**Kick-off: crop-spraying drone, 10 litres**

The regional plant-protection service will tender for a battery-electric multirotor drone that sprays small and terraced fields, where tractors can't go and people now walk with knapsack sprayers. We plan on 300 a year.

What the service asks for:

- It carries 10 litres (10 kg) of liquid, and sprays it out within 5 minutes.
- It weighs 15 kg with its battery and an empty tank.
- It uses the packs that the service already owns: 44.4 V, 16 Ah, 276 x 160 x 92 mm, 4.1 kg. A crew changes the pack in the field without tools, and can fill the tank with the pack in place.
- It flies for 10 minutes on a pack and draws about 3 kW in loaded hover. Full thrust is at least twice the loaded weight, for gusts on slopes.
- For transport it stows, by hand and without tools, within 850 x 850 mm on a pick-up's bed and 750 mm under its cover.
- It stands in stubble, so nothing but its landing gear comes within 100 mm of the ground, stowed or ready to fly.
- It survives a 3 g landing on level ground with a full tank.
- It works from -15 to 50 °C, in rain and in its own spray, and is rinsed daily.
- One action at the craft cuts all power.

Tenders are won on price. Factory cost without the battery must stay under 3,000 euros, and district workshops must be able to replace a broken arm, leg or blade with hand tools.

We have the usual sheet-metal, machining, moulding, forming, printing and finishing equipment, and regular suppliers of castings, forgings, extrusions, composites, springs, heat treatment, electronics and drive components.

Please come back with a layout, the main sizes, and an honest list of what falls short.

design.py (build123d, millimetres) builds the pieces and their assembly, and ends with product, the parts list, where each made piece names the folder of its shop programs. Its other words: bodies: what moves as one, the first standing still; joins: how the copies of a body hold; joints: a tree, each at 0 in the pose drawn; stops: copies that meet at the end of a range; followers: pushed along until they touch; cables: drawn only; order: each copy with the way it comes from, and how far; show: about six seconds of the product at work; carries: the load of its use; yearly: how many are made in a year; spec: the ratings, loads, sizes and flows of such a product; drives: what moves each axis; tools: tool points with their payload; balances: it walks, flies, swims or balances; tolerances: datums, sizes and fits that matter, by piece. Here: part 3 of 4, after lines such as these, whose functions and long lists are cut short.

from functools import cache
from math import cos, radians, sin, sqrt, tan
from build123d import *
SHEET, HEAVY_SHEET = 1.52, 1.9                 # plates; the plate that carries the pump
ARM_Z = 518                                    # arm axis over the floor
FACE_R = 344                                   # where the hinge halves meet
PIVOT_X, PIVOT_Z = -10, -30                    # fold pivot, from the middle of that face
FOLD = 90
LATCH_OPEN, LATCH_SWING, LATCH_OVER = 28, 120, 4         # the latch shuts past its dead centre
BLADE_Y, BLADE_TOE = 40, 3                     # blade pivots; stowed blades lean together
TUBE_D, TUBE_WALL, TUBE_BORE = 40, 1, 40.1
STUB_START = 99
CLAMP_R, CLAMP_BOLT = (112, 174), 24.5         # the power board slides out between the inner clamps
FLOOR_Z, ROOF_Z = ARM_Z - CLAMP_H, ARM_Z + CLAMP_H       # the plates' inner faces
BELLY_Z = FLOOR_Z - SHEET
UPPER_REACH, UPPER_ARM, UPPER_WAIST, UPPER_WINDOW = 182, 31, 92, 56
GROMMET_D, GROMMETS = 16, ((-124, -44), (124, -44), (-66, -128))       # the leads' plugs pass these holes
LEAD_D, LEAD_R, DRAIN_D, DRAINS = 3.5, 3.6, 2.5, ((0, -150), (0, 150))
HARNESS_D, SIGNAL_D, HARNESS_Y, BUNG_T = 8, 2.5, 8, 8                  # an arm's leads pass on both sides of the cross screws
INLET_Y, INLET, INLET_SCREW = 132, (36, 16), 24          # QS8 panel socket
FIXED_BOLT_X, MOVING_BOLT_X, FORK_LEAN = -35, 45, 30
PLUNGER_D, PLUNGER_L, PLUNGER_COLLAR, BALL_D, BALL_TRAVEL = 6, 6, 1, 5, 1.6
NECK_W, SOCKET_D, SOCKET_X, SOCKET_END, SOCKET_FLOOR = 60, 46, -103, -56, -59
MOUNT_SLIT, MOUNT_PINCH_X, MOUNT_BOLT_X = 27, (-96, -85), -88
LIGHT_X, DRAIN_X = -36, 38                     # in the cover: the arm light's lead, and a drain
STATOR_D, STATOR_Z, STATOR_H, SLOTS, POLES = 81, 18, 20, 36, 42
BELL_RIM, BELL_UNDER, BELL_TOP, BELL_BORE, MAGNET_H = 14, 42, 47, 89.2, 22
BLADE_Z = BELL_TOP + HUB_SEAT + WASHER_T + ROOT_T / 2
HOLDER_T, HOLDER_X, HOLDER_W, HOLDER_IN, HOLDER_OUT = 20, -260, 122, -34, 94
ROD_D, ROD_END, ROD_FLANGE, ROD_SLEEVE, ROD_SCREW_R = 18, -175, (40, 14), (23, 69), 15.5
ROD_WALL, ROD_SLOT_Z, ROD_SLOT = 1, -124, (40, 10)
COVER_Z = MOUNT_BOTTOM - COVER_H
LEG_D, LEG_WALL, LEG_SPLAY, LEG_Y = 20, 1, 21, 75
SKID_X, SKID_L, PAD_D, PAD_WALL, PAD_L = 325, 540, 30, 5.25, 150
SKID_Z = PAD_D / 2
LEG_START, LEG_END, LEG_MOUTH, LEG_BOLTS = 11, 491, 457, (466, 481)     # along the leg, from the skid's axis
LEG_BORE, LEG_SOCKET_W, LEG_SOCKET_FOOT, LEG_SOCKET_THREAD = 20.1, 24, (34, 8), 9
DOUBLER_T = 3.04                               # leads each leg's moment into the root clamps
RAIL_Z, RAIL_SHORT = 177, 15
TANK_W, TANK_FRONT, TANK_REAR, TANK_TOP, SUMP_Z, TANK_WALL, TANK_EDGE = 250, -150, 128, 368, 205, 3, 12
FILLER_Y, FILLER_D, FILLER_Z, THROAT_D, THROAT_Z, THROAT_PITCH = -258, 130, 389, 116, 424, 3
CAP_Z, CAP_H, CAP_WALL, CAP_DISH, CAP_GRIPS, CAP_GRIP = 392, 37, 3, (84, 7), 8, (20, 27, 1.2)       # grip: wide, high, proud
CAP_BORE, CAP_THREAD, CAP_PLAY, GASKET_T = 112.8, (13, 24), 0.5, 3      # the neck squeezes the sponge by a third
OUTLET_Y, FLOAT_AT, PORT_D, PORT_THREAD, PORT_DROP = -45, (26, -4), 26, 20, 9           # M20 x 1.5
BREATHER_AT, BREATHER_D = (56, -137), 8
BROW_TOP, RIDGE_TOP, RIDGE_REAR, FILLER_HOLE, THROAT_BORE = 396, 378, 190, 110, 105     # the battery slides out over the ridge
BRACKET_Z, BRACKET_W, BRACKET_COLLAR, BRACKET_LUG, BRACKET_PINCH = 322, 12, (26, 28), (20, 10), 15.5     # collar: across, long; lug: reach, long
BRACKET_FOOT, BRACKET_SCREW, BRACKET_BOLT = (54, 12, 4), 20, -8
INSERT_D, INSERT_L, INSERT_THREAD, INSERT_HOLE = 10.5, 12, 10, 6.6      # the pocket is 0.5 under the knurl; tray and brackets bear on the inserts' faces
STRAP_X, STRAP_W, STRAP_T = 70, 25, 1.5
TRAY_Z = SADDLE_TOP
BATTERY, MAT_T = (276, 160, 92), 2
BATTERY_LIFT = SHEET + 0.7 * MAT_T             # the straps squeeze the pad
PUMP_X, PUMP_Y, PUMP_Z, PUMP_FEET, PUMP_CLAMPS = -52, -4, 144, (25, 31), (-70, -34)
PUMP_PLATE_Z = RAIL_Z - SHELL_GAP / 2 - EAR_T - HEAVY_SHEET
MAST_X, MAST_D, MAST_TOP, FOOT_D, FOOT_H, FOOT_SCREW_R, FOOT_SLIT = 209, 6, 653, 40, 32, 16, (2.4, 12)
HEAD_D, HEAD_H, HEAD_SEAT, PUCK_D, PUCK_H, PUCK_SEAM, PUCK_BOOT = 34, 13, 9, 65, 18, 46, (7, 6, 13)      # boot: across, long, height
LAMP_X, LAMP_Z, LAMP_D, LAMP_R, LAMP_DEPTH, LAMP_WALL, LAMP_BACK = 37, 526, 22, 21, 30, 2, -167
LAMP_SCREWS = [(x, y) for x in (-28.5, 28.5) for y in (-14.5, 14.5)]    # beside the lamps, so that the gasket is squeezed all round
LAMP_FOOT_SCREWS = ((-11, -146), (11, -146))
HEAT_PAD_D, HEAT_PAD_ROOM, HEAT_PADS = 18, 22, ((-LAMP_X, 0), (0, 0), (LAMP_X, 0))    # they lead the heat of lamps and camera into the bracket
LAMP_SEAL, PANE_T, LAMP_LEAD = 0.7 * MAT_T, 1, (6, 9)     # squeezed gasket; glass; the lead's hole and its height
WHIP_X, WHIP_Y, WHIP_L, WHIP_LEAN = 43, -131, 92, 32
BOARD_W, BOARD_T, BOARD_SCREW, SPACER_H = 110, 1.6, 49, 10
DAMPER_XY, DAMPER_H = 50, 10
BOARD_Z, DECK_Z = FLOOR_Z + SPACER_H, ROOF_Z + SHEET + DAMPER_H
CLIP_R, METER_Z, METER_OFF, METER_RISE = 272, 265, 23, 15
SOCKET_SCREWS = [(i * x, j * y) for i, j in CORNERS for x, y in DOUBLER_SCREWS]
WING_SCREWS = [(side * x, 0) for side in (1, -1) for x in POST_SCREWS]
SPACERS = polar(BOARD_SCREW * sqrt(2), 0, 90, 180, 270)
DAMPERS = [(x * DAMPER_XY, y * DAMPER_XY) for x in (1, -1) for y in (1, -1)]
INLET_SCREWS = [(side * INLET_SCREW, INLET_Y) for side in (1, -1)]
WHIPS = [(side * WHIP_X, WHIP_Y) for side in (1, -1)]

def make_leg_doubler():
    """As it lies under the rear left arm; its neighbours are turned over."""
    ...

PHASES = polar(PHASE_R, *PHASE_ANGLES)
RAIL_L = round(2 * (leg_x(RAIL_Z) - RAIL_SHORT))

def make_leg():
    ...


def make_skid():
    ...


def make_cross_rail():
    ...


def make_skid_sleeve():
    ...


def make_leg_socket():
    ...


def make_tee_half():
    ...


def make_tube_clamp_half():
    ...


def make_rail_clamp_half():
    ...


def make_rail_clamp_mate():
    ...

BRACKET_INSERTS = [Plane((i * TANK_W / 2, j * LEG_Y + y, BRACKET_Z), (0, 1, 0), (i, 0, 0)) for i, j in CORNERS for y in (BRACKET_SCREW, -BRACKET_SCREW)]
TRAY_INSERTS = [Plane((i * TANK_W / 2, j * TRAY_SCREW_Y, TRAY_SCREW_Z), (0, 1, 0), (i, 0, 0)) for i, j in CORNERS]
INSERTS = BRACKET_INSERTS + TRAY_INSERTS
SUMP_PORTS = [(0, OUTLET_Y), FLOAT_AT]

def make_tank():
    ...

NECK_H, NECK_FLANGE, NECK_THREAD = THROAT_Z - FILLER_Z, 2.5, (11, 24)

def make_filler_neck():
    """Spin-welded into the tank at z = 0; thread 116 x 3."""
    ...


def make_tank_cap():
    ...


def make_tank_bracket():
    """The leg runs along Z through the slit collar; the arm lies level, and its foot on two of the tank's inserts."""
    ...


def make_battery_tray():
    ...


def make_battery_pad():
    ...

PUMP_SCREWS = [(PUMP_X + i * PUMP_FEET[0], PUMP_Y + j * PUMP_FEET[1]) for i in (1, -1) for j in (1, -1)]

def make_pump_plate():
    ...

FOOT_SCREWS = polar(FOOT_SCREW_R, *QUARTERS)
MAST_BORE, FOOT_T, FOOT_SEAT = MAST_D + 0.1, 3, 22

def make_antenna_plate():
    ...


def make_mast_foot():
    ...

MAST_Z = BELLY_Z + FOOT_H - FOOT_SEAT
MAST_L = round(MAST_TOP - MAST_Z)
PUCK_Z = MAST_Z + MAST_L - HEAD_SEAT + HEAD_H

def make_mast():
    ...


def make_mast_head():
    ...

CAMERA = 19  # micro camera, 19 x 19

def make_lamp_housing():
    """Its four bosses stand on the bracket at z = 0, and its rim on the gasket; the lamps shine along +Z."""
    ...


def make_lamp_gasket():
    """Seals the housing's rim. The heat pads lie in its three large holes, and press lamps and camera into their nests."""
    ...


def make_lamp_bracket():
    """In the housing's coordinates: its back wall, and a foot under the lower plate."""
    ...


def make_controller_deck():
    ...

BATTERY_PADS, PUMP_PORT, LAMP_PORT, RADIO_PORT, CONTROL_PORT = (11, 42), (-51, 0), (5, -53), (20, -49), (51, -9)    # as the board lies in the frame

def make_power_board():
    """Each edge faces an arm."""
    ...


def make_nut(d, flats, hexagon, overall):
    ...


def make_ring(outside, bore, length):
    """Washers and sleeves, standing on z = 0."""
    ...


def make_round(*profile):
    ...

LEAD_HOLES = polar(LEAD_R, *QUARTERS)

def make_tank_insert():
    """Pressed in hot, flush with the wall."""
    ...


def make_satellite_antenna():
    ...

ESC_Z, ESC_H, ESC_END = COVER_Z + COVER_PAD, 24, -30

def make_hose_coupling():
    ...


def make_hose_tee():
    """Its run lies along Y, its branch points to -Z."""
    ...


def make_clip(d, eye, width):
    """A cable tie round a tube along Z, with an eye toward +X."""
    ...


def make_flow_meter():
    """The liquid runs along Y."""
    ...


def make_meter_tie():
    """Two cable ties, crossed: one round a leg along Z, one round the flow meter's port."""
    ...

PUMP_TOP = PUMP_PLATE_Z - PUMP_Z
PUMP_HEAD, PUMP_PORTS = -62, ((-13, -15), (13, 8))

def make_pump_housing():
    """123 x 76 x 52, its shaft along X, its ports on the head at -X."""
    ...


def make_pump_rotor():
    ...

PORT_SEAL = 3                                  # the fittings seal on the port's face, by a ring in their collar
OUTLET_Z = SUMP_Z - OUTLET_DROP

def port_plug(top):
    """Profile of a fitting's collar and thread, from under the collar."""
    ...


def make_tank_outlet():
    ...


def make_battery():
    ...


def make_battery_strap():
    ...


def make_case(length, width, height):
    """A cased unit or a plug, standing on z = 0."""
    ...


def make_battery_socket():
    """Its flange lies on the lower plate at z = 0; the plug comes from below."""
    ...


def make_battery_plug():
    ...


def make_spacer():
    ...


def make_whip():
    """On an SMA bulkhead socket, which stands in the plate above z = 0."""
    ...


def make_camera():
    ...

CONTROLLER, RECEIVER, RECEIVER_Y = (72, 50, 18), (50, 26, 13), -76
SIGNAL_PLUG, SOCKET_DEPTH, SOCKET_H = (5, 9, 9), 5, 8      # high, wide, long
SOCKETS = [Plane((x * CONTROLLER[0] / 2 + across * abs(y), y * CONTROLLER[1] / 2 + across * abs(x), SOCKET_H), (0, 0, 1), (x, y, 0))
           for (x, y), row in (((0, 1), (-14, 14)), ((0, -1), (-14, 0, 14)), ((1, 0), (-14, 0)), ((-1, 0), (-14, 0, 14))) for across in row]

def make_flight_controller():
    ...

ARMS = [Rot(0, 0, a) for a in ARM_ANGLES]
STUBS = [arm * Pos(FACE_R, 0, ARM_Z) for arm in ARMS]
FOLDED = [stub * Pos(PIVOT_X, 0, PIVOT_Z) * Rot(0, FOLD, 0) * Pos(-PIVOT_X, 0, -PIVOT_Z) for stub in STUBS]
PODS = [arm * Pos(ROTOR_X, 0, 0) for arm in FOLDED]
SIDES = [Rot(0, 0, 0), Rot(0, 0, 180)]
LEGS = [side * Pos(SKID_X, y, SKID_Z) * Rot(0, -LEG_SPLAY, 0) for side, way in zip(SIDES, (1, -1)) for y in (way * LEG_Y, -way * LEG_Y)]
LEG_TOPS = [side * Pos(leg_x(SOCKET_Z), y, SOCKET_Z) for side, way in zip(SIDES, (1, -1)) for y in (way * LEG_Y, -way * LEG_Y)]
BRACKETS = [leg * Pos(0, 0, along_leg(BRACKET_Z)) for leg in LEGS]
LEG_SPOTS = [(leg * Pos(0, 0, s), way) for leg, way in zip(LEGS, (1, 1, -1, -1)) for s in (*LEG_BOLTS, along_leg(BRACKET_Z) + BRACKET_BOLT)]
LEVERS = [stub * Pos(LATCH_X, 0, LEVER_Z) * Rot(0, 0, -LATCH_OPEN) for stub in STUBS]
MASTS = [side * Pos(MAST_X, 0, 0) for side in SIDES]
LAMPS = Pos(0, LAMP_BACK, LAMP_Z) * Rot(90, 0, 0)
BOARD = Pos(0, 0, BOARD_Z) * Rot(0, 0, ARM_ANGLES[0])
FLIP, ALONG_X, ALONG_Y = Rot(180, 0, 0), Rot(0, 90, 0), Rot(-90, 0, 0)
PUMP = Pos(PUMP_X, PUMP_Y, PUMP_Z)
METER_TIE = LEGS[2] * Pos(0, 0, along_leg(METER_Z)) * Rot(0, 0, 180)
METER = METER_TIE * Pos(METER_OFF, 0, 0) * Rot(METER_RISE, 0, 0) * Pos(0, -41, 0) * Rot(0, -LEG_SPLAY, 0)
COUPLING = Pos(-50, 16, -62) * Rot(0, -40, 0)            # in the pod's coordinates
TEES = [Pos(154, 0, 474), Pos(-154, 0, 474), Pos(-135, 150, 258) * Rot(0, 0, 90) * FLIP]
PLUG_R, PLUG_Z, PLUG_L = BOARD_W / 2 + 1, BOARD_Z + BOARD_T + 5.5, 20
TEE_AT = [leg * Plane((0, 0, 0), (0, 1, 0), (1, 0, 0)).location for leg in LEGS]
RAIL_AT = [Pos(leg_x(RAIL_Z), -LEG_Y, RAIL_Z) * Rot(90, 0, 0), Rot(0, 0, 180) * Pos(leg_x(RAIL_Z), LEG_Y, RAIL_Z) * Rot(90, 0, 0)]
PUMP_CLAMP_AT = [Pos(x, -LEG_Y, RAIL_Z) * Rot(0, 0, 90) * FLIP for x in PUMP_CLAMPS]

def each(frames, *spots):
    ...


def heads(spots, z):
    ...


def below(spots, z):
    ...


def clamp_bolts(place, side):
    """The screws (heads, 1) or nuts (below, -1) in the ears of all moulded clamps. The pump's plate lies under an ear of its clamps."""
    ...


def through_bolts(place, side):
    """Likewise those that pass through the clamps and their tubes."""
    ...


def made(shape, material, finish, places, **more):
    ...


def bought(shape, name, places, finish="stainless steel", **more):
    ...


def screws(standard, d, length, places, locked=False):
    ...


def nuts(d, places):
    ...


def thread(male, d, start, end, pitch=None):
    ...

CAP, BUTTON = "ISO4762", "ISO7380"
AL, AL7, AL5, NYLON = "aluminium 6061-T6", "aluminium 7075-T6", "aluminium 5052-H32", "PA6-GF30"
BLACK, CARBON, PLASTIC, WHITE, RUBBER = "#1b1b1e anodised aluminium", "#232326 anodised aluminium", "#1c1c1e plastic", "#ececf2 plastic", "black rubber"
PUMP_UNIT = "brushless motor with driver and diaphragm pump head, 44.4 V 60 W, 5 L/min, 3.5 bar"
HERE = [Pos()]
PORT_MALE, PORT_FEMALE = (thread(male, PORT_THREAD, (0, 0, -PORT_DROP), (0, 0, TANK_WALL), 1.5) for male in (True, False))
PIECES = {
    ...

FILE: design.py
    "Hose coupling": bought(make_hose_coupling, "push-fit coupling 8 mm", each(PODS, COUPLING), PLASTIC, material="acetal (POM)", grams=6),
    "Hose clip": bought(lambda: make_clip(TUBE_D, 8.4, 5), "cable-tie hose clip 40 / 8", each(ARMS, Pos(CLIP_R, 0, ARM_Z) * Rot(25, 0, 0) * ALONG_X), PLASTIC, material="PA6", flexible=True),
    "Hose tee": bought(make_hose_tee, "push-fit tee 8 mm", TEES, PLASTIC, material="acetal (POM)", grams=9),
    "Flow meter": bought(make_flow_meter, "turbine flow meter with Hall sensor 5 V, 0.3 to 6 L/min", [METER], WHITE, material="acetal (POM)", grams=55),
    "Meter tie": bought(make_meter_tie, "crossed cable ties 4 x 150", [METER_TIE], PLASTIC, material="PA6", flexible=True),
    "Pump housing": bought(make_pump_housing, PUMP_UNIT, [PUMP], PLASTIC, grams=300,
                           threads=[thread(False, 4, (x - PUMP_X, y - PUMP_Y, PUMP_TOP), (x - PUMP_X, y - PUMP_Y, PUMP_TOP - 7)) for x, y in PUMP_SCREWS]),
    "Pump rotor": bought(make_pump_rotor, PUMP_UNIT, [PUMP], "steel", grams=88),
    "Pump plate": made(make_pump_plate, AL7, BLACK, [Pos(0, 0, PUMP_PLATE_Z)]),
    "Pump screw": screws(BUTTON, 4, 8, heads(PUMP_SCREWS, PUMP_PLATE_Z + HEAVY_SHEET), locked=True),
    # Tank and battery
    "Tank": made(make_tank, "HDPE", "#e6e4ea plastic", HERE),
    "Filler neck": made(make_filler_neck, "HDPE", "#e6e4ea plastic", [Pos(0, FILLER_Y, FILLER_Z)], threads=[thread(True, THROAT_D, *[(0, 0, NECK_H - z) for z in NECK_THREAD], THROAT_PITCH)]),
    "Tank cap": made(make_tank_cap, "PP", WHITE, [Pos(0, FILLER_Y, CAP_Z)], threads=[thread(False, THROAT_D, *[(0, 0, z) for z in CAP_THREAD], THROAT_PITCH)]),
    "Cap gasket": bought(lambda: make_ring(113, 100, GASKET_T), "closed-cell sponge gasket 100 x 113 x 3", [Pos(0, FILLER_Y, CAP_Z + CAP_H - CAP_WALL) * FLIP], "black foam", material="foam"),
    "Tank insert": bought(make_tank_insert, "heavy-wall heat-set insert M5, knurled 11 x 12, closed end", [face.location for face in INSERTS], "aluminium", material=AL, threads=[thread(False, 5, (0, 0, 0), (0, 0, -INSERT_THREAD))]),
    "Tank screw": screws(BUTTON, 5, 12, [face.offset(BRACKET_FOOT[2]).location for face in BRACKET_INSERTS], locked=True),
    "Tray screw": screws(BUTTON, 5, 10, [face.offset(SHEET).location for face in TRAY_INSERTS], locked=True),
    "Tank port": bought(lambda: make_round((PORT_THREAD / 2, -PORT_DROP), (15, -PORT_DROP), (15, -3), (18, -3), (18, 0), (PORT_D / 2, 0), (PORT_D / 2, TANK_WALL), (PORT_THREAD / 2, TANK_WALL)),
                        "spin-weld boss M20 x 1.5", heads(SUMP_PORTS, SUMP_Z), "#e6e4ea plastic", material="HDPE", threads=[PORT_FEMALE]),
    "Tank outlet": bought(make_tank_outlet, "screw-in strainer M20 x 1.5 with sealing ring and swivel elbow, 8 mm", [Pos(0, OUTLET_Y, SUMP_Z)], PLASTIC, material="PP", grams=13, threads=[PORT_MALE]),
    "Level switch": bought(lambda: make_round((0, -PORT_DROP - 8), (5, -PORT_DROP - 8), (5, -PORT_DROP - PORT_SEAL), *port_plug(4), (4, 12), (5.5, 12), (5.5, 28), (0, 28)),
                           "screw-in liquid level switch M20 x 1.5 with sealing ring, 5 V", [Pos(*FLOAT_AT, SUMP_Z)], WHITE, material="PP", grams=10, threads=[PORT_MALE]),
    "Tank breather": bought(lambda: make_round((1, -9), (5, -TANK_WALL - 1), (5, -TANK_WALL), (BREATHER_D / 2, -TANK_WALL), (BREATHER_D / 2, 0), (7, 0), (6, 2), (1, 2)),
                            "push-in duckbill breather valve 8", [Pos(*BREATHER_AT, BROW_TOP)], "#e6e4ea rubber", material="rubber FKM"),
    "Tank bracket": made(make_tank_bracket, AL, BLACK, BRACKETS),
    "Bracket pinch screw": screws(CAP, 3, 12, each(BRACKETS, Pos(BRACKET_PINCH, BRACKET_W / 2, 0) * ALONG_Y), locked=True),
    "Battery tray": made(make_battery_tray, AL5, BLACK, [Pos(0, 0, TRAY_Z)]),
    "Battery pad": made(make_battery_pad, "foam", "black foam", [Pos(0, 0, TRAY_Z + SHEET)]),
    "Battery": bought(make_battery, "lithium polymer battery 12S 44.4 V 16 Ah with protection board and thermistor", [Pos(0, 0, TRAY_Z + BATTERY_LIFT)], "#141416 plastic", grams=4100),

    "Battery strap": bought(make_battery_strap, "hook-and-loop strap 25 x 600", heads([(STRAP_X, 0), (-STRAP_X, 0)], TRAY_Z), "black fabric", material="fabric", grams=14),
    # Landing gear
    "Leg doubler": made(make_leg_doubler, AL7, CARBON, [Pos(0, 0, BELLY_Z - DOUBLER_T / 2) * turn for turn in (Rot(0, 0, 0), FLIP, Rot(0, 180, 0), Rot(0, 0, 180))]),
    "Leg socket": made(make_leg_socket, AL, BLACK, LEG_TOPS),
    "Socket screw": screws(BUTTON, 4, 12, heads(SOCKET_SCREWS, FLOOR_Z), locked=True),
    "Leg": made(make_leg, AL, CARBON, each(LEGS, Pos(0, 0, LEG_START) * Rot(0, 0, 90))),
    "Leg bolt": screws(BUTTON, 3, 30, [at * Pos(0, -way * LEG_SOCKET_W / 2, 0) * Rot(90 * way, 0, 0) for at, way in LEG_SPOTS]),
    "Leg nut": nuts(3, [at * Pos(0, way * LEG_SOCKET_W / 2, 0) * Rot(-90 * way, 0, 0) for at, way in LEG_SPOTS]),
    "Skid": made(make_skid, AL, CARBON, each(SIDES, Pos(SKID_X, -SKID_L / 2, SKID_Z) * Rot(0, -LEG_SPLAY, 0) * ALONG_Y)),
    "Skid sleeve": made(make_skid_sleeve, "foam", "#202022 foam", each(SIDES, Pos(SKID_X, SKID_L / 2, SKID_Z) * ALONG_Y * FLIP, Pos(SKID_X, -SKID_L / 2, SKID_Z) * ALONG_Y)),
    "Skid plug": bought(lambda: make_round((0, -12), (LEG_D / 2 - LEG_WALL - 0.5, -12), (LEG_D / 2 - LEG_WALL + 0.3, -10), (LEG_D / 2 - LEG_WALL + 0.3, 0), (14, 0), (14, 5, 4), (0, 5)), "rubber tube end plug 20",
                        each(SIDES, Pos(SKID_X, SKID_L / 2, SKID_Z) * ALONG_Y, Pos(SKID_X, -SKID_L / 2, SKID_Z) * ALONG_Y * FLIP), RUBBER, material="rubber EPDM", grams=5),
    "Tee half": made(make_tee_half, NYLON, PLASTIC, each(TEE_AT, Pos(), Rot(0, 180, 0))),
    "Tee bolt": screws(BUTTON, 3, 30, through_bolts(heads, 1)),
    "Tee nut": nuts(3, through_bolts(below, -1)),
    "Cross rail": made(make_cross_rail, AL, CARBON, [Pos(-RAIL_L / 2, -LEG_Y, RAIL_Z) * ALONG_X]),
    "Rail clamp half": made(make_rail_clamp_half, NYLON, PLASTIC, RAIL_AT),
    "Rail clamp mate": made(make_rail_clamp_mate, NYLON, PLASTIC, each(RAIL_AT, FLIP)),
    "Tube clamp half": made(make_tube_clamp_half, NYLON, PLASTIC, each(PUMP_CLAMP_AT, Pos(), Rot(0, 180, 0))),
    "Clamp screw": screws(BUTTON, 3, 16, clamp_bolts(heads, 1)),
    "Clamp nut": nuts(3, clamp_bolts(below, -1)),
    # Masts, lamps and electronics
    "Antenna plate": made(make_antenna_plate, AL7, CARBON, each(SIDES, Pos(0, 0, BELLY_Z - SHEET))),
    "Antenna plate screw": screws(BUTTON, 3, 10, below(WING_SCREWS, BELLY_Z - SHEET), locked=True),
    "Mast foot": made(make_mast_foot, AL, BLACK, each(MASTS, Pos(0, 0, BELLY_Z))),
    "Mast foot screw": screws(BUTTON, 3, 10, each(MASTS, *heads(FOOT_SCREWS, BELLY_Z + FOOT_T))),
    "Mast foot nut": nuts(3, each(MASTS, *below(FOOT_SCREWS, BELLY_Z - SHEET))),
    "Mast": made(make_mast, AL7, "#8a8a8e anodised aluminium", each(MASTS, Pos(0, 0, MAST_Z))),
    "Mast head": made(make_mast_head, AL, BLACK, each(MASTS, Pos(0, 0, MAST_Z + MAST_L - HEAD_SEAT))),
    "Mast tie": bought(lambda: make_clip(MAST_D, 4.2, 4), "cable tie 2.5 x 60", [Pos(x, 0, z) * Rot(0, 0, -90) for x in (MAST_X, -MAST_X) for z in (557, 633)], PLASTIC, material="PA6", flexible=True),
    "Satellite antenna": bought(make_satellite_antenna, "GNSS receiver with compass and status light, 5 V", heads([(MAST_X, 0), (-MAST_X, 0)], PUCK_Z), WHITE, grams=40),
    "Radio antenna": bought(make_whip, "2.4 GHz whip antenna on SMA bulkhead", heads(WHIPS, BELLY_Z), PLASTIC, grams=12, threads=[thread(True, 6, (0, 0, 0), (0, 0, 8))]),
    "Antenna nut": bought(lambda: make_nut(6, 10, 3, 3), "ISO4035 M6", heads(WHIPS, FLOOR_Z)),
    "Lamp housing": made(make_lamp_housing, "PA12", PLASTIC, [LAMPS]),
    "Lamp gasket": made(make_lamp_gasket, "foam", "black foam", [LAMPS]),
    "Lamp heat pad": bought(lambda: make_round((0, 0), (HEAT_PAD_D / 2, 0), (HEAT_PAD_D / 2, MAT_T), (0, MAT_T)), "soft thermal gap pad 18 x 2, self-adhesive, 1.5 W/mK",
                            each([LAMPS], *heads(HEAT_PADS, 0)), "grey rubber", material="silicone"),
    "Lamp grommet": bought(lambda: make_round((LEAD_D / 2, -3), (4, -3), (4, -2), (LAMP_LEAD[0] / 2, -2), (LAMP_LEAD[0] / 2, 0), (4.5, 0), (4.5, 1.5), (LEAD_D / 2, 1.5)), "rubber grommet 3.5 x 6",
                           [LAMPS * Pos(-LAMP_X - LAMP_R, 0, LAMP_LEAD[1]) * Rot(0, -90, 0)], RUBBER, material="rubber EPDM"),
    "Camera window": bought(lambda: make_case(CAMERA, CAMERA, PANE_T), "cover glass 19 x 19 x 1", [LAMPS * Pos(0, 0, LAMP_DEPTH - LAMP_WALL - PANE_T)], "clear", material="glass", grams=1),
    "Lamp bracket": made(make_lamp_bracket, AL5, BLACK, [LAMPS]),
    "Lamp screw": bought(lambda: make_round((0, -9.5), (0.3, -9.5), (1.45, -7.2), (1.45, 0), (2.75, 0), (2.75, 1.4), (1.8, 2.4), (0, 2.4)), "TAPPING 2.9x9.5", each([LAMPS], *below(LAMP_SCREWS, -SHEET))),
    "Lamp bracket screw": screws(BUTTON, 3, 8, below(LAMP_FOOT_SCREWS, BELLY_Z - SHEET)),
    "Lamp bracket nut": nuts(3, heads(LAMP_FOOT_SCREWS, FLOOR_Z)),
    "Head lamp": bought(lambda: make_round((0, LAMP_SEAL), (LAMP_D / 2 + 2, LAMP_SEAL), (LAMP_D / 2 + 2, LAMP_DEPTH - LAMP_WALL), (LAMP_D / 2 - 0.3, LAMP_DEPTH - LAMP_WALL), (LAMP_D / 2 - 0.3, LAMP_DEPTH - 0.5), (0, LAMP_DEPTH - 0.5)),
                        "LED spot module 12 V 3 W", each([LAMPS], Pos(LAMP_X, 0, 0), Pos(-LAMP_X, 0, 0)), "#f4f1e4 plastic", grams=14),
    "Camera": bought(make_camera, "micro video camera 19 x 19, 12 V 1 W", [LAMPS * Pos(0, 0, LAMP_SEAL)], "#0c0c0e plastic", grams=9),
    "Power board": made(make_power_board, "FR4", "green", [BOARD]),
    "Board spacer": bought(make_spacer, "aluminium spacer M3 x 10, tapped through", heads(SPACERS, FLOOR_Z), "aluminium", material=AL, threads=[thread(False, 3, (0, 0, 0), (0, 0, SPACER_H))]),
    "Board screw": screws(BUTTON, 3, 6, below(SPACERS, BELLY_Z) + heads(SPACERS, BOARD_Z + BOARD_T), locked=True),
    "Arm plug": bought(lambda: make_case(10.6, 21, PLUG_L), "XT90 plug, 45 A, 90 A peak", each(ARMS, Pos(PLUG_R, 0, PLUG_Z) * ALONG_X), "#e8b818 plastic", material="PA6", grams=7),
    "Battery socket": bought(make_battery_socket, "QS8 panel socket, 110 A, 300 A peak", [Pos(0, INLET_Y, FLOOR_Z)], PLASTIC, material="PA6", grams=24,
                             threads=[thread(False, 3, (x, 0, 0), (x, 0, 4)) for x, y in INLET_SCREWS]),
    "Battery socket screw": screws(BUTTON, 3, 6, below(INLET_SCREWS, BELLY_Z), locked=True),
    "Battery plug": bought(make_battery_plug, "QS8-S anti-spark plug, 110 A, 300 A peak, main isolator", [Pos(0, INLET_Y, FLOOR_Z - 4)], PLASTIC, material="PA6", grams=20),
    "Deck damper": bought(lambda: make_round((0, -6), (1.5, -6), (1.5, 0), (5, 0), (5, DAMPER_H), (1.5, DAMPER_H), (1.5, DAMPER_H - 5.5), (0, DAMPER_H - 5.5)), "silicone vibration mount 10 x 10, M3",
                          heads(DAMPERS, ROOF_Z + SHEET), "#4a78c8 plastic", grams=2, threads=[thread(True, 3, (0, 0, 0), (0, 0, -6)), thread(False, 3, (0, 0, DAMPER_H), (0, 0, DAMPER_H - 5.5))]),
    "Damper nut": nuts(3, below(DAMPERS, ROOF_Z)),
    "Controller deck": made(make_controller_deck, AL7, CARBON, [Pos(0, 0, DECK_Z)]),
    "Deck screw": screws(BUTTON, 3, 6, heads(DAMPERS, DECK_Z + SHEET), locked=True),
    "Flight controller": bought(make_flight_controller, "agricultural flight controller with three inertial units and barometer, 5 V 3 W", [Pos(0, 0, DECK_Z + SHEET)], "#3a3d44 paint", grams=90),
    "Signal plug": bought(lambda: make_case(*SIGNAL_PLUG), "keyed latching signal plug, 1.25 pitch", [Pos(0, 0, DECK_Z + SHEET) * face.offset(-SOCKET_DEPTH).location for face in SOCKETS], WHITE, material="PA6", grams=0.3),
    "Radio receiver": bought(lambda: make_case(*RECEIVER), "2.4 GHz control and video receiver, 5 V 2 W", [Pos(0, RECEIVER_Y, ROOF_Z + SHEET)], "#3a3d44 paint", grams=25),
}


def placed(name):
    shape = PIECES[name]["shape"]()
    return [place * shape for place in PIECES[name]["places"]]


if __name__ == "__main__":
    assembly = Compound(children=[
        *placed("Lower plate"),  # Lower plate
        *placed("Upper plate"),  # Upper plate
        *placed("Root clamp"),  # Root clamp
        *placed("Root bolt"),  # Root bolt
        *placed("Root locating screw"),  # Root locating screw
        *placed("Root nut"),  # Root nut
        *placed("Stub tube"),  # Stub tube
        *placed("Tube bung"),  # Tube bung
        *placed("Lead tie"),  # Lead tie
        *placed("Arm collar"),  # Arm collar
        *placed("Canopy"),  # Canopy
        *placed("Canopy seal"),  # Canopy seal
        *placed("Canopy post"),  # Canopy post
        *placed("Canopy screw"),  # Canopy screw
        *placed("Grommet"),  # Grommet
        *placed("Four-lead grommet"),  # Four-lead grommet
        *placed("Fixed hinge half"),  # Fixed hinge half
        *placed("Moving hinge half"),  # Moving hinge half
        *placed("Hinge pinch screw"),  # Hinge pinch screw
        *placed("Cross bolt"),  # Cross bolt
        *placed("Cross nut"),  # Cross nut
        *placed("Pivot screw"),  # Pivot screw
        *placed("Pivot nut"),  # Pivot nut
        *placed("Pivot bush"),  # Pivot bush
        *placed("Face seal"),  # Face seal
        *placed("Latch lever"),  # Latch lever
        *placed("Latch screw"),  # Latch screw
        *placed("Latch spring washer"),  # Latch spring washer
        *placed("Latch stop pin"),  # Latch stop pin
        *placed("Latch washer"),  # Latch washer
        *placed("Detent plunger"),  # Detent plunger
        *placed("Detent ball"),  # Detent ball
        *placed("Catch sleeve"),  # Catch sleeve
        *placed("Outer tube"),  # Outer tube
        *placed("Motor mount"),  # Motor mount
        *placed("Mount pinch screw"),  # Mount pinch screw
        *placed("Stator post"),  # Stator post
        *placed("Motor screw"),  # Motor screw
        *placed("Motor stator"),  # Motor stator
        *placed("Motor magnet ring"),  # Motor magnet ring
        *placed("Bearing outer ring"),  # Bearing outer ring
        *placed("Bearing inner ring"),  # Bearing inner ring
        *placed("Bearing spring"),  # Bearing spring
        *placed("Bearing sleeve"),  # Bearing sleeve
        *placed("Bearing spacer"),  # Bearing spacer
        *placed("Motor bell"),  # Motor bell
        *placed("Motor shaft"),  # Motor shaft
        *placed("Shaft washer"),  # Shaft washer
        *placed("Shaft screw"),  # Shaft screw
        *placed("Motor controller"),  # Motor controller
        *placed("Pod cover"),  # Pod cover
        *placed("Cover screw"),  # Cover screw
        *placed("Arm light"),  # Arm light
        *placed("Propeller hub"),  # Propeller hub
        *placed("Hub screw"),  # Hub screw
        *placed("Hub plate"),  # Hub plate
        *placed("Blade bush"),  # Blade bush
        *placed("Blade washer"),  # Blade washer
        *placed("Blade spring washer"),  # Blade spring washer
        *placed("Blade screw"),  # Blade screw
        *placed("Propeller blade CCW"),  # Propeller blade CCW
        *placed("Propeller blade CW"),  # Propeller blade CW
        *placed("Blade holder"),  # Blade holder
        *placed("Rod socket"),  # Rod socket
        *placed("Rod socket screw"),  # Rod socket screw
        *placed("Nozzle rod"),  # Nozzle rod
        *placed("Nozzle body"),  # Nozzle body
        *placed("Nozzle screw"),  # Nozzle screw
        *placed("Nozzle cap"),  # Nozzle cap
        *placed("Hose coupling"),  # Hose coupling
        *placed("Hose clip"),  # Hose clip
        *placed("Hose tee"),  # Hose tee
        *placed("Flow meter"),  # Flow meter
        *placed("Meter tie"),  # Meter tie
        *placed("Pump housing"),  # Pump housing
        *placed("Pump rotor"),  # Pump rotor
        *placed("Pump plate"),  # Pump plate
        *placed("Pump screw"),  # Pump screw
        *placed("Tank"),  # Tank
        *placed("Filler neck"),  # Filler neck
        *placed("Tank cap"),  # Tank cap
        *placed("Cap gasket"),  # Cap gasket
        *placed("Tank insert"),  # Tank insert
        *placed("Tank screw"),  # Tank screw
        *placed("Tray screw"),  # Tray screw
        *placed("Tank port"),  # Tank port
        *placed("Tank outlet"),  # Tank outlet
        *placed("Level switch"),  # Level switch
        *placed("Tank breather"),  # Tank breather
        *placed("Tank bracket"),  # Tank bracket
        *placed("Bracket pinch screw"),  # Bracket pinch screw
        *placed("Battery tray"),  # Battery tray
        *placed("Battery pad"),  # Battery pad
        *placed("Battery"),  # Battery
        *placed("Battery strap"),  # Battery strap
        *placed("Leg doubler"),  # Leg doubler
        *placed("Leg socket"),  # Leg socket
        *placed("Socket screw"),  # Socket screw
        *placed("Leg"),  # Leg
        *placed("Leg bolt"),  # Leg bolt
        *placed("Leg nut"),  # Leg nut
        *placed("Skid"),  # Skid
        *placed("Skid sleeve"),  # Skid sleeve
        *placed("Skid plug"),  # Skid plug
        *placed("Tee half"),  # Tee half
        *placed("Tee bolt"),  # Tee bolt
        *placed("Tee nut"),  # Tee nut
        *placed("Cross rail"),  # Cross rail
        *placed("Rail clamp half"),  # Rail clamp half
        *placed("Rail clamp mate"),  # Rail clamp mate
        *placed("Tube clamp half"),  # Tube clamp half
        *placed("Clamp screw"),  # Clamp screw
        *placed("Clamp nut"),  # Clamp nut
        *placed("Antenna plate"),  # Antenna plate
        *placed("Antenna plate screw"),  # Antenna plate screw
        *placed("Mast foot"),  # Mast foot
        *placed("Mast foot screw"),  # Mast foot screw
        *placed("Mast foot nut"),  # Mast foot nut
        *placed("Mast"),  # Mast
        *placed("Mast head"),  # Mast head
        *placed("Mast tie"),  # Mast tie
        *placed("Satellite antenna"),  # Satellite antenna
        *placed("Radio antenna"),  # Radio antenna
        *placed("Antenna nut"),  # Antenna nut
        *placed("Lamp housing"),  # Lamp housing
        *placed("Lamp gasket"),  # Lamp gasket
        *placed("Lamp heat pad"),  # Lamp heat pad
        *placed("Lamp grommet"),  # Lamp grommet
        *placed("Camera window"),  # Camera window
        *placed("Lamp bracket"),  # Lamp bracket
        *placed("Lamp screw"),  # Lamp screw
        *placed("Lamp bracket screw"),  # Lamp bracket screw
        *placed("Lamp bracket nut"),  # Lamp bracket nut
        *placed("Head lamp"),  # Head lamp
        *placed("Camera"),  # Camera
        *placed("Power board"),  # Power board
        *placed("Board spacer"),  # Board spacer
        *placed("Board screw"),  # Board screw
        *placed("Arm plug"),  # Arm plug
        *placed("Battery socket"),  # Battery socket
        *placed("Battery socket screw"),  # Battery socket screw
        *placed("Battery plug"),  # Battery plug
        *placed("Deck damper"),  # Deck damper
        *placed("Damper nut"),  # Damper nut
        *placed("Controller deck"),  # Controller deck
        *placed("Deck screw"),  # Deck screw
        *placed("Flight controller"),  # Flight controller
        *placed("Signal plug"),  # Signal plug
        *placed("Radio receiver"),  # Radio receiver
    ])

# ---------------------------------------------------------------- how it is joined, moves and goes together


def copies(name, k=None, shares=4):
    """All copies of a piece, or the k-th of its equal shares."""
    names = [f"{name}-{n + 1}" for n in range(len(PIECES[name]["places"]))]
    size = len(names) // shares
    return names if k is None else names[k * size:(k + 1) * size]


def one(name, k=0):
    return f"{name}-{k + 1}"


def spot(frame, x=0, y=0, z=0):
    return [round(v, 3) for v in (frame * Pos(x, y, z)).position]


def way(frame, x=0, y=0, z=0):
    return [round(v, 5) for v in ((frame * Pos(x, y, z)).position - frame.position).normalized()]


def place_of(copy):
    name, _, n = copy.rpartition("-")
    return PIECES[name]["places"][int(n) - 1]


def put(names, direction, travel):
    return {"put": names if isinstance(names, list) else [names], "from": list(direction), "travel": travel}


def fit(names, travel, z=1):
    """Steps that bring each copy along its own Z, like ones together."""
    ways = {}
    for name in names:
        ways.setdefault(tuple(way(place_of(name), z=z)), []).append(name)
    return [put(together, direction, travel) for direction, together in ways.items()]


def blades(k):
    return copies("Propeller blade CW" if k % 2 else "Propeller blade CCW", k // 2, 2)


def hinge_pinches(k, moving):
    return copies("Hinge pinch screw", k + 4 * moving, 8)


ARM_NAMES = ("rear left", "rear right", "front right", "front left")
FOLDS, LATCHES, DETENTS, ROTORS, HOLDERS = ([f"{what} {arm}" for arm in ARM_NAMES] for what in ("fold", "latch", "detent", "rotor", "holder"))
BLADE_JOINTS = [[f"blade {arm} {n}" for n in (1, 2)] for arm in ARM_NAMES]
ARM_BODIES = [f"arm {arm}" for arm in ARM_NAMES]
ON_ARM = ("Moving hinge half", "Pivot bush", "Catch sleeve", "Outer tube", "Motor mount", "Mount pinch screw", "Stator post", "Motor screw", "Motor stator", "Bearing outer ring", "Bearing spring", "Motor controller",
          "Pod cover", "Cover screw", "Arm light", "Rod socket", "Rod socket screw", "Nozzle rod", "Nozzle body", "Nozzle screw", "Nozzle cap", "Hose coupling")
ON_ROTOR = ("Motor bell", "Motor magnet ring", "Motor shaft", "Bearing inner ring", "Bearing sleeve", "Bearing spacer", "Shaft washer", "Shaft screw", "Propeller hub", "Hub screw", "Hub plate",
            "Blade washer", "Blade spring washer", "Blade screw")
SPREAD, HOLDER_OFF = 90 + BLADE_TOE, 150
LATCH_WIDE, LATCH_SHUT = LATCH_OPEN - LATCH_SWING, LATCH_OPEN + LATCH_OVER
TOP, UNDER, FRONT, REAR = (0, 0, 1), (0, 0, -1), (0, -1, 0), (0, 1, 0)

bodies = {"frame": ["Lower plate-1"], "cap": ["Tank cap-1", "Cap gasket-1"], "pump shaft": ["Pump rotor-1"]}
joints = [{"name": "filler cap", "type": "screw", "on": "frame", "moves": "cap", "at": [0, FILLER_Y, CAP_Z], "axis": TOP, "pitch": THROAT_PITCH, "range": [0, 2880], "comes_out": True},
          {"name": "pump", "type": "hinge", "on": "frame", "moves": "pump shaft", "at": spot(PUMP), "axis": [1, 0, 0]}]
drives = [{"joint": "pump", "by": ["Pump housing-1", "Pump rotor-1"], "rated": 0.15, "peak": 0.3, "speed": 18000}]
stops, followers = [], []
joins = [["Cap gasket-1", "Tank cap-1", "press"], ["Flight controller-1", "Controller deck-1", "glue"], ["Radio receiver-1", "Upper plate-1", "glue"], ["Canopy seal-1", "Lower plate-1", "glue"],
         ["Battery plug-1", "Battery socket-1", "press"], ["Battery pad-1", "Battery tray-1", "glue"], ["Meter tie-1", "Leg-3", "tie"], ["Meter tie-1", "Flow meter-1", "tie"],
         *[[name, "Tank-1", "weld"] for name in ["Filler neck-1", *copies("Tank port")]], ["Tank breather-1", "Tank-1", "snap"],
         *[[name, "Tank-1", "press"] for name in copies("Tank insert")],
         *[[name, "Lower plate-1", "snap"] for name in copies("Grommet") + copies("Four-lead grommet")],
         ["Lamp grommet-1", "Lamp housing-1", "snap"], ["Camera window-1", "Lamp housing-1", "glue"], ["Lamp gasket-1", "Lamp bracket-1", "glue"],
         *[[name, "Lamp bracket-1", "glue"] for name in copies("Lamp heat pad")],
         *[[name, "Lamp housing-1", "glue"] for name in copies("Head lamp")],  # their shoulders are bedded in neutral silicone sealant
         *[[name, "Flight controller-1", "press"] for name in copies("Signal plug")],
         *[[name, "Battery-1", "tie"] for name in copies("Battery strap")]]

for k in range(2):
    joins += [[one("Mast", k), one("Mast foot", k), "glue"], [one("Mast head", k), one("Mast", k), "glue"], [one("Satellite antenna", k), one("Mast head", k), "glue"],
              *[[name, one("Mast", k), "tie"] for name in copies("Mast tie", k, 2)],
              *[[name, one("Skid", k), "press"] for name in copies("Skid sleeve", k, 2) + copies("Skid plug", k, 2)]]

for k, (stub, pod, arm) in enumerate(zip(STUBS, PODS, ARM_BODIES)):
    raised, spread = {FOLDS[k]: FOLD}, dict.fromkeys(BLADE_JOINTS[k], SPREAD)
    bodies[arm] = [c for name in ON_ARM for c in copies(name, k)] + hinge_pinches(k, True) + [one(name, k + n) for name in ("Cross bolt", "Cross nut") for n in (4, 8)] + [one("Tube bung", k + 4)]
    bodies[ROTORS[k]] = [c for name in ON_ROTOR for c in copies(name, k)]
    bodies[LATCHES[k]] = [one("Latch lever", k), one("Detent plunger", k)]
    bodies[DETENTS[k]] = [one("Detent ball", k)]
    bodies[HOLDERS[k]] = [one("Blade holder", k)]
    joints += [{"name": FOLDS[k], "type": "hinge", "on": "frame", "moves": arm, "at": spot(stub, PIVOT_X, 0, PIVOT_Z), "axis": way(stub, y=-1), "range": [0, FOLD],
                "holds_by": [one("Latch lever", k), one("Moving hinge half", k)]},
               {"name": LATCHES[k], "type": "hinge", "on": "frame", "moves": LATCHES[k], "at": spot(LEVERS[k]), "axis": TOP, "range": [LATCH_WIDE, LATCH_SHUT],
                "after": raised, "holds_by": [one("Latch spring washer", k), one("Latch lever", k)]},
               {"name": DETENTS[k], "type": "slide", "on": LATCHES[k], "moves": DETENTS[k], "at": spot(place_of(one("Detent ball", k))), "axis": TOP, "range": [0, BALL_TRAVEL]},
               {"name": ROTORS[k], "type": "hinge", "on": arm, "moves": ROTORS[k], "at": spot(pod, z=BELL_TOP), "axis": way(pod, z=1), "after": {**raised, **spread, HOLDERS[k]: HOLDER_OFF}},
               {"name": HOLDERS[k], "type": "slide", "on": arm, "moves": HOLDERS[k], "at": spot(pod, HOLDER_X), "axis": way(pod, z=1), "range": [0, HOLDER_OFF], "loose": True, "after": {**raised, **spread}}]
    drives.append({"joint": ROTORS[k], "by": [one("Motor stator", k), one("Motor magnet ring", k)], "rated": 3, "peak": 7, "speed": 24000})
    stops += [{"joint": FOLDS[k], "at": end, "between": [one("Moving hinge half", k), one("Fixed hinge half", k)]} for end in (0, FOLD)]
    stops += [{"joint": LATCHES[k], "at": end, "between": [one("Latch lever", k), one("Latch stop pin", k)]} for end in (LATCH_WIDE, LATCH_SHUT)]
    followers.append({"joint": DETENTS[k], "between": [one("Detent ball", k), one("Moving hinge half", k)], "toward": -1})
    for name, blade, bush, washer, side in zip(BLADE_JOINTS[k], blades(k), copies("Blade bush", k), copies("Blade washer", k), (1, -1)):
        bodies[name] = [blade, bush]
        joins.append([blade, bush, "overmould"])
        joints.append({"name": name, "type": "hinge", "on": ROTORS[k], "moves": name, "at": spot(pod, 0, side * BLADE_Y, BLADE_Z), "axis": way(pod, z=-side), "range": [0, 2 * SPREAD],
                       "after": raised, "holds_by": [washer, blade]})
        stops += [{"joint": name, "at": end, "between": [blade, one("Propeller hub", k)]} for end in (0, 2 * SPREAD)]
    joins += [[one(a, k), one(b, k), how] for a, b, how in (
        ("Fixed hinge half", "Stub tube", "clamp"), ("Moving hinge half", "Outer tube", "clamp"), ("Motor mount", "Outer tube", "clamp"), ("Hose clip", "Stub tube", "clamp"),
        ("Tank bracket", "Leg", "clamp"), ("Tube bung", "Stub tube", "press"), ("Lead tie", "Root locating screw", "tie"), ("Detent plunger", "Latch lever", "press"), ("Catch sleeve", "Moving hinge half", "press"),
        ("Arm collar", "Stub tube", "press"), ("Latch stop pin", "Fixed hinge half", "press"), ("Face seal", "Fixed hinge half", "press"), ("Motor shaft", "Motor bell", "press"),
        ("Motor stator", "Stator post", "glue"), ("Motor magnet ring", "Motor bell", "glue"), ("Motor controller", "Pod cover", "glue"), ("Arm light", "Pod cover", "glue"),
        ("Nozzle rod", "Rod socket", "glue"), ("Nozzle cap", "Nozzle body", "press"))]
    joins += [[c, one(b, k), how] for a, b, how in (("Pivot bush", "Moving hinge half", "press"), ("Bearing inner ring", "Motor shaft", "press")) for c in copies(a, k)]
    joins += [[copies("Bearing outer ring", k)[0], one("Stator post", k), "press"], [one("Tube bung", k + 4), one("Outer tube", k), "press"]]


def pod_steps(k):
    """One outer arm, from its motor to its hinge half."""
    pod, c = PODS[k], lambda name: copies(name, k)
    above, beneath, inward = way(pod, z=1), way(pod, z=-1), way(pod, x=-1)
    bearings = list(zip(c("Bearing outer ring"), c("Bearing inner ring")))
    return [put(c("Motor mount"), above, 50), put(c("Stator post"), above, 40), put(list(bearings[0]), beneath, 40), put(c("Bearing sleeve"), above, 25), put(c("Bearing spring"), above, 15),
            put(list(bearings[1]), above, 20), *fit(c("Motor screw"), 35), put(c("Motor stator") + c("Motor magnet ring"), above, 40), put(c("Bearing spacer"), above, 15), put(f"@bell {k + 1}", above, 50), put(c("Shaft washer"), beneath, 35), *fit(c("Shaft screw"), 45),
            put(f"@cover {k + 1}", beneath, 40), *fit(c("Cover screw"), 30), put(c("Rod socket"), beneath, 20), *fit(c("Rod socket screw"), 80), put(c("Nozzle rod"), beneath, 80),
            put(c("Nozzle body"), beneath, 25), *fit(c("Nozzle screw"), 10), put(c("Nozzle cap"), beneath, 25),
            put(one("Tube bung", k + 4), inward, 55), put(c("Outer tube"), inward, 55), put(f"@hinge {k + 1}", inward, 55), *fit([one("Cross bolt", k + 4), one("Cross bolt", k + 8)], 60),
            *fit([one("Cross nut", k + 4), one("Cross nut", k + 8)], 10), *fit(c("Mount pinch screw") + hinge_pinches(k, True), 35)]


def propeller_steps(k):
    """The blades lie in a nest while the screws pin plate and washers to them; the screws then go into the hub in turn."""
    c, above, beneath = lambda name: copies(name, k), way(PODS[k], z=1), way(PODS[k], z=-1)
    return [{"group": f"blades {k + 1}", "steps": [put(c("Blade bush"), above, 10), put(blades(k), above, 30), put(c("Blade washer")[2:], above, 10), put(c("Blade spring washer"), above, 10),
                                                   put(c("Hub plate"), above, 10), *fit(c("Blade screw"), 35), put(c("Blade washer")[:2], beneath, 20)]},
            put(c("Propeller hub"), above, 15), *fit(c("Hub screw"), 35), put(f"@blades {k + 1}", above, 35), put(c("Blade holder"), TOP, 180)]


def clamp_steps(halves, first):
    """Two halves of a moulded clamp, and its two screws."""
    return [*fit(halves, 18), *fit(copies("Clamp screw")[2 * first:2 * first + 2], 20), *fit(copies("Clamp nut")[2 * first:2 * first + 2], 8)]


order = [put("Lower plate-1", TOP, 10), put(copies("Grommet") + copies("Four-lead grommet"), UNDER, 10), put("Canopy seal-1", TOP, 10),
         put(copies("Leg doubler"), UNDER, 10), put(copies("Leg socket"), UNDER, 10), *fit(copies("Socket screw"), 15),
         put(copies("Canopy post"), TOP, 10), put(copies("Antenna plate"), UNDER, 10), *fit(copies("Antenna plate screw"), 15),
         put(copies("Mast foot"), TOP, 10), *fit(copies("Mast foot screw"), 35), *fit(copies("Mast foot nut"), 10),
         put(copies("Board spacer"), TOP, 10), put("Power board-1", TOP, 10), *fit(copies("Board screw"), 10), put("Battery socket-1", TOP, 15), *fit(copies("Battery socket screw"), 10),
         put(copies("Root clamp")[:8], TOP, 20), put(copies("Stub tube"), TOP, 40), put(copies("Root clamp")[8:], TOP, 30),
         {"group": "roof", "steps": [put("Upper plate-1", TOP, 10), put(copies("Deck damper"), TOP, 10), *fit(copies("Damper nut"), 10)]},
         put("@roof", TOP, 15), *fit(copies("Root locating screw"), 65), *fit(copies("Root bolt"), 70), *fit(copies("Root nut"), 15)]
for k, (stub, leg) in enumerate(zip(STUBS, LEGS)):
    outward = way(stub, x=1)
    order += [put(one("Arm collar", k), outward, 160), put(one("Hose clip", k), outward, 70), put(one("Fixed hinge half", k), outward, 55), *fit([one("Cross bolt", k)], 55), *fit([one("Cross nut", k)], 10),
              *fit(hinge_pinches(k, False), 35), put(one("Face seal", k), outward, 10), put(one("Latch stop pin", k), TOP, 10),
              put(one("Leg", k), way(leg, z=-1), 45), put(one("Tank bracket", k), way(leg, z=-1), 350), *fit(copies("Leg bolt", k), 35), *fit(copies("Leg nut", k), 10), *fit([one("Bracket pinch screw", k)], 15)]
for k in range(2):
    order += [put(one("Skid", k), UNDER, 20), *fit(copies("Skid sleeve", k, 2), PAD_L + 5, -1), *fit(copies("Skid plug", k, 2), 20)]
order += [step for k in range(4) for step in clamp_steps(copies("Tee half", k), k)]
order += [put(copies("Radio antenna"), UNDER, 15), *fit(copies("Antenna nut"), 10),
          {"group": "tank", "steps": [put("Tank-1", TOP, 10), *fit(copies("Tank insert"), 15), put(copies("Tank port"), UNDER, 10), put(["Tank outlet-1", "Level switch-1"], UNDER, 45),
                                      put("Tank breather-1", TOP, 12), put("Filler neck-1", TOP, 12), put("Battery tray-1", TOP, 60), put("Battery pad-1", TOP, 10), *fit(copies("Tray screw"), 15)]},
          put("@tank", FRONT, 400), *fit(copies("Tank screw"), 15),
          put("Cross rail-1", UNDER, 30), *[step for k in range(2) for step in clamp_steps([one("Rail clamp half", k), one("Rail clamp mate", k)], 4 + k)],
          *fit(copies("Tube clamp half"), 15), *fit(copies("Tee bolt"), 35), *fit(copies("Tee nut"), 10),
          {"group": "pump", "steps": [put(["Pump housing-1", "Pump rotor-1"], UNDER, 10), put("Pump plate-1", TOP, 10), *fit(copies("Pump screw"), 12)]}, put("@pump", UNDER, 60),
          *fit(copies("Clamp screw")[12:], 18), *fit(copies("Clamp nut")[12:], 8), put(copies("Hose tee"), UNDER, 20),
          put("Flow meter-1", UNDER, 20), {"put": ["Meter tie-1"], "in_place": "tied"},
          {"group": "cap", "steps": [put("Tank cap-1", TOP, 10), put("Cap gasket-1", UNDER, 40)]}, put("@cap", TOP, 40)]
for k, stub in enumerate(STUBS):
    order += [{"group": f"bell {k + 1}", "steps": [put(one("Motor bell", k), TOP, 10), *fit([one("Motor shaft", k)], 45)]},
              {"group": f"cover {k + 1}", "steps": [put(one("Pod cover", k), TOP, 10), *fit([one("Motor controller", k)], 20), *fit([one("Arm light", k)], 20, -1)]},
              {"group": f"hinge {k + 1}", "steps": [put(one("Moving hinge half", k), TOP, 10), *fit(copies("Pivot bush", k), 25), *fit([one("Catch sleeve", k)], 15)]},
              {"group": f"arm {k + 1}", "steps": pod_steps(k)}, put(f"@arm {k + 1}", way(stub, x=1), 380), *fit([one("Pivot screw", k)], 60), *fit([one("Pivot nut", k)], 15),
              put(one("Hose coupling", k), way(stub, y=1), 40), *propeller_steps(k),
              # The controller's lead, with its plugs on, is drawn through the arm; then it is tied, the stub is shut, and it is plugged in
              {"put": [one("Lead tie", k)], "in_place": "tied"}, {"put": [one("Tube bung", k)], "path": [spot(ARMS[k], -60), [0, 0, 70]]},
              {"put": [one("Arm plug", k)], "path": [spot(ARMS[k], 12), [0, 0, 20], spot(ARMS[k], -50), [0, 0, 60]]},
              {"group": f"latch {k + 1}", "steps": [put(one("Latch lever", k), TOP, 10), put([one("Detent plunger", k), one("Detent ball", k)], UNDER, 25)]},
              put(one("Latch washer", k), TOP, 10), put(f"@latch {k + 1}", TOP, 25)]
order += [put(copies("Latch spring washer"), TOP, 10), *fit(copies("Latch screw"), 25),
          put("Controller deck-1", TOP, 10), *fit(copies("Deck screw"), 10), put(["Flight controller-1", "Radio receiver-1"], TOP, 20), *fit(copies("Signal plug"), 10),
          {"group": "lamps", "steps": [put("Lamp housing-1", FRONT, 10), *fit(copies("Lamp grommet"), 10), put("Camera window-1", REAR, 35), put(copies("Head lamp") + ["Camera-1"], REAR, 35),
                                       put("Lamp gasket-1", REAR, 10), put(copies("Lamp heat pad"), REAR, 10), put("Lamp bracket-1", REAR, 10), *fit(copies("Lamp screw"), 15)]},
          put("@lamps", FRONT, 40), *fit(copies("Lamp bracket screw"), 12), *fit(copies("Lamp bracket nut"), 10),
          put("Canopy-1", TOP, 100), *fit(copies("Canopy screw"), 12),
          put(copies("Mast"), TOP, 30), put(copies("Mast tie"), TOP, 110), put(copies("Mast head"), TOP, 15), put(copies("Satellite antenna"), TOP, 10),
          put("Battery-1", REAR, 300), *[{"put": [name], "in_place": "threaded"} for name in copies("Battery strap")], put("Battery plug-1", UNDER, 15)]


def cable(d, finish, *points):
    """Each point is (body, frame, place, direction), in that frame's coordinates."""
    return {"d": d, "finish": finish, "through": [[body, spot(frame, *at), way(frame, *to)] for body, frame, at, to in points]}


def fixed(d, finish, *points, frame=Pos()):
    return cable(d, finish, *[("frame", frame, at, to) for at, to in points])


RED, HOSE, OUT, IN, LEFT, RIGHT = "#b02820 rubber", "clear", (1, 0, 0), (-1, 0, 0), (0, 1, 0), (0, -1, 0)
BOARD_TOP, FC_Z, RX_Z = BOARD_Z + BOARD_T, DECK_Z + SHEET + SOCKET_H, ROOF_Z + SHEET + 6
HOSE_END, METER_END = 6, 32                    # how near the middle of a push-fit fitting, and of the flow meter, a hose ends
INLET_PIN, MAST_LEAD = 10, MAST_D / 2 + 3.3
CONTROL_LEAD_X = UPPER_WINDOW - 6.5            # the controller's supply rises midway between the edges of plate and deck
LEFT_HOLE, RIGHT_HOLE, FRONT_HOLE = GROMMETS
METER_HOLE, LEVEL_HOLE, MAST_HOLE, PUMP_HOLE = [(LEFT_HOLE[0] + x, LEFT_HOLE[1] + y) for x, y in LEAD_HOLES]


def up_through(hole):
    return [((*hole, BELLY_Z - 2), TOP), ((*hole, FLOOR_Z + 3), TOP)]


# Rails. 44.4 V (50.4 V charged): battery, anti-spark plug, panel socket, screw terminals on the power board; 65 A in hover, 300 A for seconds, 8 AWG.
#   The pack's protection board guards the main circuit, which has no fuse that could blow in flight; the pump and each converter have their own.
#   Each motor: its own 80 A controller, 16 A in hover and 75 A at its peak, fed from an XT90 outlet by two 12 AWG wires in a braided sleeve; throttle on a signal pair from the flight controller.
#   That lead is tied at the root and is long enough for the folded arm; in flight its 35 mm of slack lie in waves in the tubes.
#   Each arm light: 5 V from its motor controller. Pump: own driver, 1.4 A and its speed signal from the board's pump outlet.
# Three 100 V step-down converters on the board, 1 A each, so that a fault in one rail leaves the others alive:
#   12 V, 0.6 A: head lamps and camera, whose video goes back over the board to the receiver.
#   5 V, 0.8 A: flight controller and, through it, both satellite antennas.
#   5 V, 0.5 A: receiver and, behind a resettable fuse and by a core of the controller's lead, flow meter and level switch.
# No encoders and no brakes. The radio's kill switch stops the motors; pulling the battery plug cuts everything.
cables = []

for side, colour in ((1, RED), (-1, RUBBER)):
    x = side * INLET_PIN
    cables += [fixed(6.5, colour, ((x, BATTERY[1] / 2, 422), LEFT), ((x, INLET_Y, FLOOR_Z - 20), TOP)),
               fixed(6.5, colour, ((x, INLET_Y, FLOOR_Z + 12), TOP), ((x, INLET_Y - 27, 533), RIGHT), ((side * BATTERY_PADS[0], BATTERY_PADS[1] + 27, 533), RIGHT),
                     ((side * BATTERY_PADS[0], BATTERY_PADS[1], BOARD_TOP), UNDER))]
    cables.append(fixed(1.5, RUBBER, ((side * WHIP_X, WHIP_Y, BELLY_Z + 8), TOP), ((side * 15, RECEIVER_Y - RECEIVER[1] / 2, RX_Z), LEFT)))
    mast, hole = side * MAST_X, RIGHT_HOLE if side > 0 else MAST_HOLE
    cables.append(fixed(LEAD_D, RUBBER, ((mast, -PUCK_D / 2 - PUCK_BOOT[1] + 1, PUCK_Z + PUCK_BOOT[2] - PUCK_BOOT[0] / 2), RIGHT), ((mast, -49, 655), UNDER), ((mast, -27, 644), (0, 1, -0.1)),
                        ((mast, -MAST_LEAD, 626), UNDER), ((mast, -MAST_LEAD, 552), UNDER), ((side * 184, -42, 502), (-side * 0.6, -0.4, -0.7)), ((side * 142, -48, 478), (-side, 0, 0)), *up_through(hole),
                        ((side * 108, -26, 545), (-side * 0.5, 0.3, 1)), ((side * CONTROLLER[0] / 2, -14, FC_Z), (-side, 0, 0))))

for k, (stub, folded, pod, arm) in enumerate(zip(STUBS, FOLDED, PODS, ARM_BODIES)):
    sx, sy = (1 if v > 0 else -1 for v in spot(stub)[:2])

    def along_arm(aside):
        """Through the bungs, past the cross screws and low over the open hinge, to the motor controller."""
        return [("frame", ARMS[k], (STUB_START, aside, ARM_Z), OUT), ("frame", ARMS[k], (CLAMP_R[0] + 4, aside, ARM_Z), OUT), ("frame", stub, (FIXED_BOLT_X, aside, -4), OUT), ("frame", stub, (PIVOT_X, aside * 0.7, -6), OUT),
                (arm, folded, (PIVOT_X, aside * 0.7, -6), OUT), (arm, folded, (MOVING_BOLT_X, aside, -4), OUT), (arm, pod, (MOUNT_BOLT_X - 4, aside, 0), OUT),
                (arm, pod, (SOCKET_FLOOR, aside, 0), OUT), (arm, pod, (ESC_END, aside, -1), OUT)]

    cables += [cable(HARNESS_D, "#2a2424 rubber", ("frame", ARMS[k], (PLUG_R + PLUG_L / 2, 0, PLUG_Z), OUT), *along_arm(HARNESS_Y)),
               cable(SIGNAL_D, RUBBER, ("frame", Pos(), (sx * 14, sy * CONTROLLER[1] / 2, FC_Z), (0, sy, 0)), ("frame", Pos(), (sx * 18, sy * 42, 548), UNDER), *along_arm(-HARNESS_Y)),
               cable(1.5, RED, (arm, pod, (LIGHT_X, 0, COVER_Z), TOP), (arm, pod, (LIGHT_X, 0, ESC_Z), TOP), (arm, pod, (ESC_END, 0, ESC_Z + 6), OUT)),
               *[cable(4.5, RUBBER, (arm, pod, (x, y, ESC_Z + ESC_H), TOP), (arm, pod, (x, y, STATOR_Z - 3), TOP)) for x, y in PHASES]]
    # Hoses, 8 mm polyurethane: side tee, clip, loop past the hinge, coupling, and inside the rod to the nozzle
    eye = (CLIP_R - FACE_R, 10.7, -23)
    cables += [cable(8, HOSE, ("frame", Pos(), (sx * 154, sy * HOSE_END, 474), (0, sy, 0)), ("frame", Pos(), (sx * 171, sy * 84, 478), (sx * 0.1, sy, 0)), ("frame", stub, eye, OUT),
                     (arm, pod, (-262, 54, -28), (1, 0.1, 0.2)), (arm, pod, (-165, 42, -10), (1, -0.2, 0)), (arm, pod * COUPLING, (0, 0, HOSE_END), UNDER)),
               cable(8, HOSE, (arm, pod * COUPLING, (0, 0, -HOSE_END), UNDER), (arm, pod, (-8.5, 0, ROD_SLOT_Z), (0.45, -0.05, -1)), (arm, pod, (0, 0, ROD_END + 12), UNDER), (arm, pod, (0, 0, ROD_END), UNDER))]

(SUCTION_Y, SUCTION_Z), (PRESSURE_Y, PRESSURE_Z) = PUMP_PORTS
cables += [
    cable(8, HOSE, ("frame", Pos(), (-HOSE_END, OUTLET_Y, OUTLET_Z), IN), ("frame", Pos(), (-124, -40, 186), IN), ("frame", Pos(), (-154, -28, 158), UNDER),
          ("frame", PUMP, (PUMP_HEAD + 2, SUCTION_Y, SUCTION_Z), OUT)),
    cable(8, HOSE, ("frame", PUMP, (PUMP_HEAD + 2, PRESSURE_Y, PRESSURE_Z), IN), ("frame", Pos(), (-178, -14, 169), (-0.5, -0.7, 0.3)), ("frame", Pos(), (-200, -46, 204), (-0.3, 0, 1)), ("frame", METER, (0, -METER_END, 0), LEFT)),
    cable(8, HOSE, ("frame", METER, (0, METER_END, 0), LEFT), ("frame", TEES[2], (0, -HOSE_END, 0), LEFT)),
    cable(8, HOSE, ("frame", TEES[2], (0, 0, -HOSE_END), UNDER), ("frame", Pos(), (-150, 84, 382), (-0.1, -1, 0.6)), ("frame", TEES[1], (0, 0, -HOSE_END), TOP)),
    cable(8, HOSE, ("frame", TEES[2], (0, HOSE_END, 0), LEFT), ("frame", Pos(), (85, 150, 258), OUT), ("frame", Pos(), (138, 146, 310), (0.1, -0.2, 1)), ("frame", Pos(), (152, 84, 382), (0.1, -1, 0.6)), ("frame", TEES[0], (0, 0, -HOSE_END), TOP)),
    # Pump, flow meter and level switch; all pass outside the battery's way
    fixed(LEAD_D, RUBBER, ((PUMP_X - 42, PUMP_Y - 26, PUMP_Z - 10), RIGHT), ((-108, -52, 155), (-0.3, 0, 1)), ((-142, -42, 270), (-0.1, 0, 1)), ((-152, -46, 350), TOP), ((-156, -52, 450), TOP), ((-138, -52, 475), OUT),
          *up_through(PUMP_HOLE), ((-90, -16, 526), (1, 0.6, 0.1)), ((*PUMP_PORT, BOARD_TOP), UNDER)),
    cable(LEAD_D, RUBBER, ("frame", METER, (0, 0, -32), UNDER), *[("frame", Pos(), at, to) for at, to in (
        ((-208, 26, 200), RIGHT), ((-214, -48, 292), (0.1, -0.3, 1)), ((-200, -36, 336), (0.1, 1, 0.4)), ((-186, 54, 376), (0.3, 0.4, 1)), ((-170, 22, 420), (0, -1, 0.2)), ((-158, -24, 458), (0.4, -0.3, 0.8)),
        ((-137, -34, 476), (1, -0.4, 0.1)), *up_through(METER_HOLE), ((-104, -12, 545), (0.5, 0.4, 1)), ((-CONTROLLER[0] / 2, 0, FC_Z), OUT))]),
    fixed(LEAD_D, RUBBER, ((*FLOAT_AT, SUMP_Z - PORT_DROP - 8), UNDER), ((8, 8, 177), (-1, 0.5, 0.1)), ((-40, 12, 186), (-1, 0, 0.2)), ((-110, 10, 225), (-0.6, 0, 1)), ((-142, -14, 320), TOP), ((-158, -38, 452), TOP),
          ((-142, -41, 475), (1, 0, 0.1)), *up_through(LEVEL_HOLE), ((-104, 0, 545), (0.5, 0.6, 1)), ((-CONTROLLER[0] / 2, 14, FC_Z), OUT)),
    # Flight controller and receiver
    fixed(3.5, RED, ((*CONTROL_PORT, BOARD_TOP), TOP), ((CONTROL_LEAD_X, 0, 550), TOP), ((CONTROLLER[0] / 2, 0, FC_Z), IN)),
    fixed(2.5, RUBBER, ((0, RECEIVER_Y + RECEIVER[1] / 2, RX_Z), LEFT), ((0, -CONTROLLER[1] / 2, FC_Z), LEFT)),
    fixed(2.5, RED, ((*RADIO_PORT, BOARD_TOP), TOP), ((12, -50, 538), TOP), ((10, RECEIVER_Y + RECEIVER[1] / 2, RX_Z), RIGHT)),
]
for apart, colour in ((1, RED), (-1, RUBBER)):
    lead, z = Pos(-0.85 * apart, 0, 0), LAMP_LEAD[1] + 0.85 * apart
    cables += [cable(1.7, colour, *[("frame", lead, at, to) for at, to in (((*LAMP_PORT, BOARD_TOP), TOP), ((-24, -84, 522), (-0.6, -1, 0)), ((*FRONT_HOLE, FLOOR_Z + 3), UNDER), ((*FRONT_HOLE, BELLY_Z - 2), UNDER),
                                                                         ((-69, -150, 480), RIGHT), ((-73, -174, 500), TOP))],
                     ("frame", LAMPS, (-LAMP_X - LAMP_R - 2, 0, z), OUT), ("frame", LAMPS, (-LAMP_X - LAMP_D / 2 - 2, 0, z), OUT)),
               *[fixed(1.7, colour, ((side * CAMERA / 2, 0, z), (side, 0, 0)), ((side * (LAMP_X - LAMP_D / 2 - 2), 0, z), (side, 0, 0)), frame=LAMPS) for side in (1, -1)]]
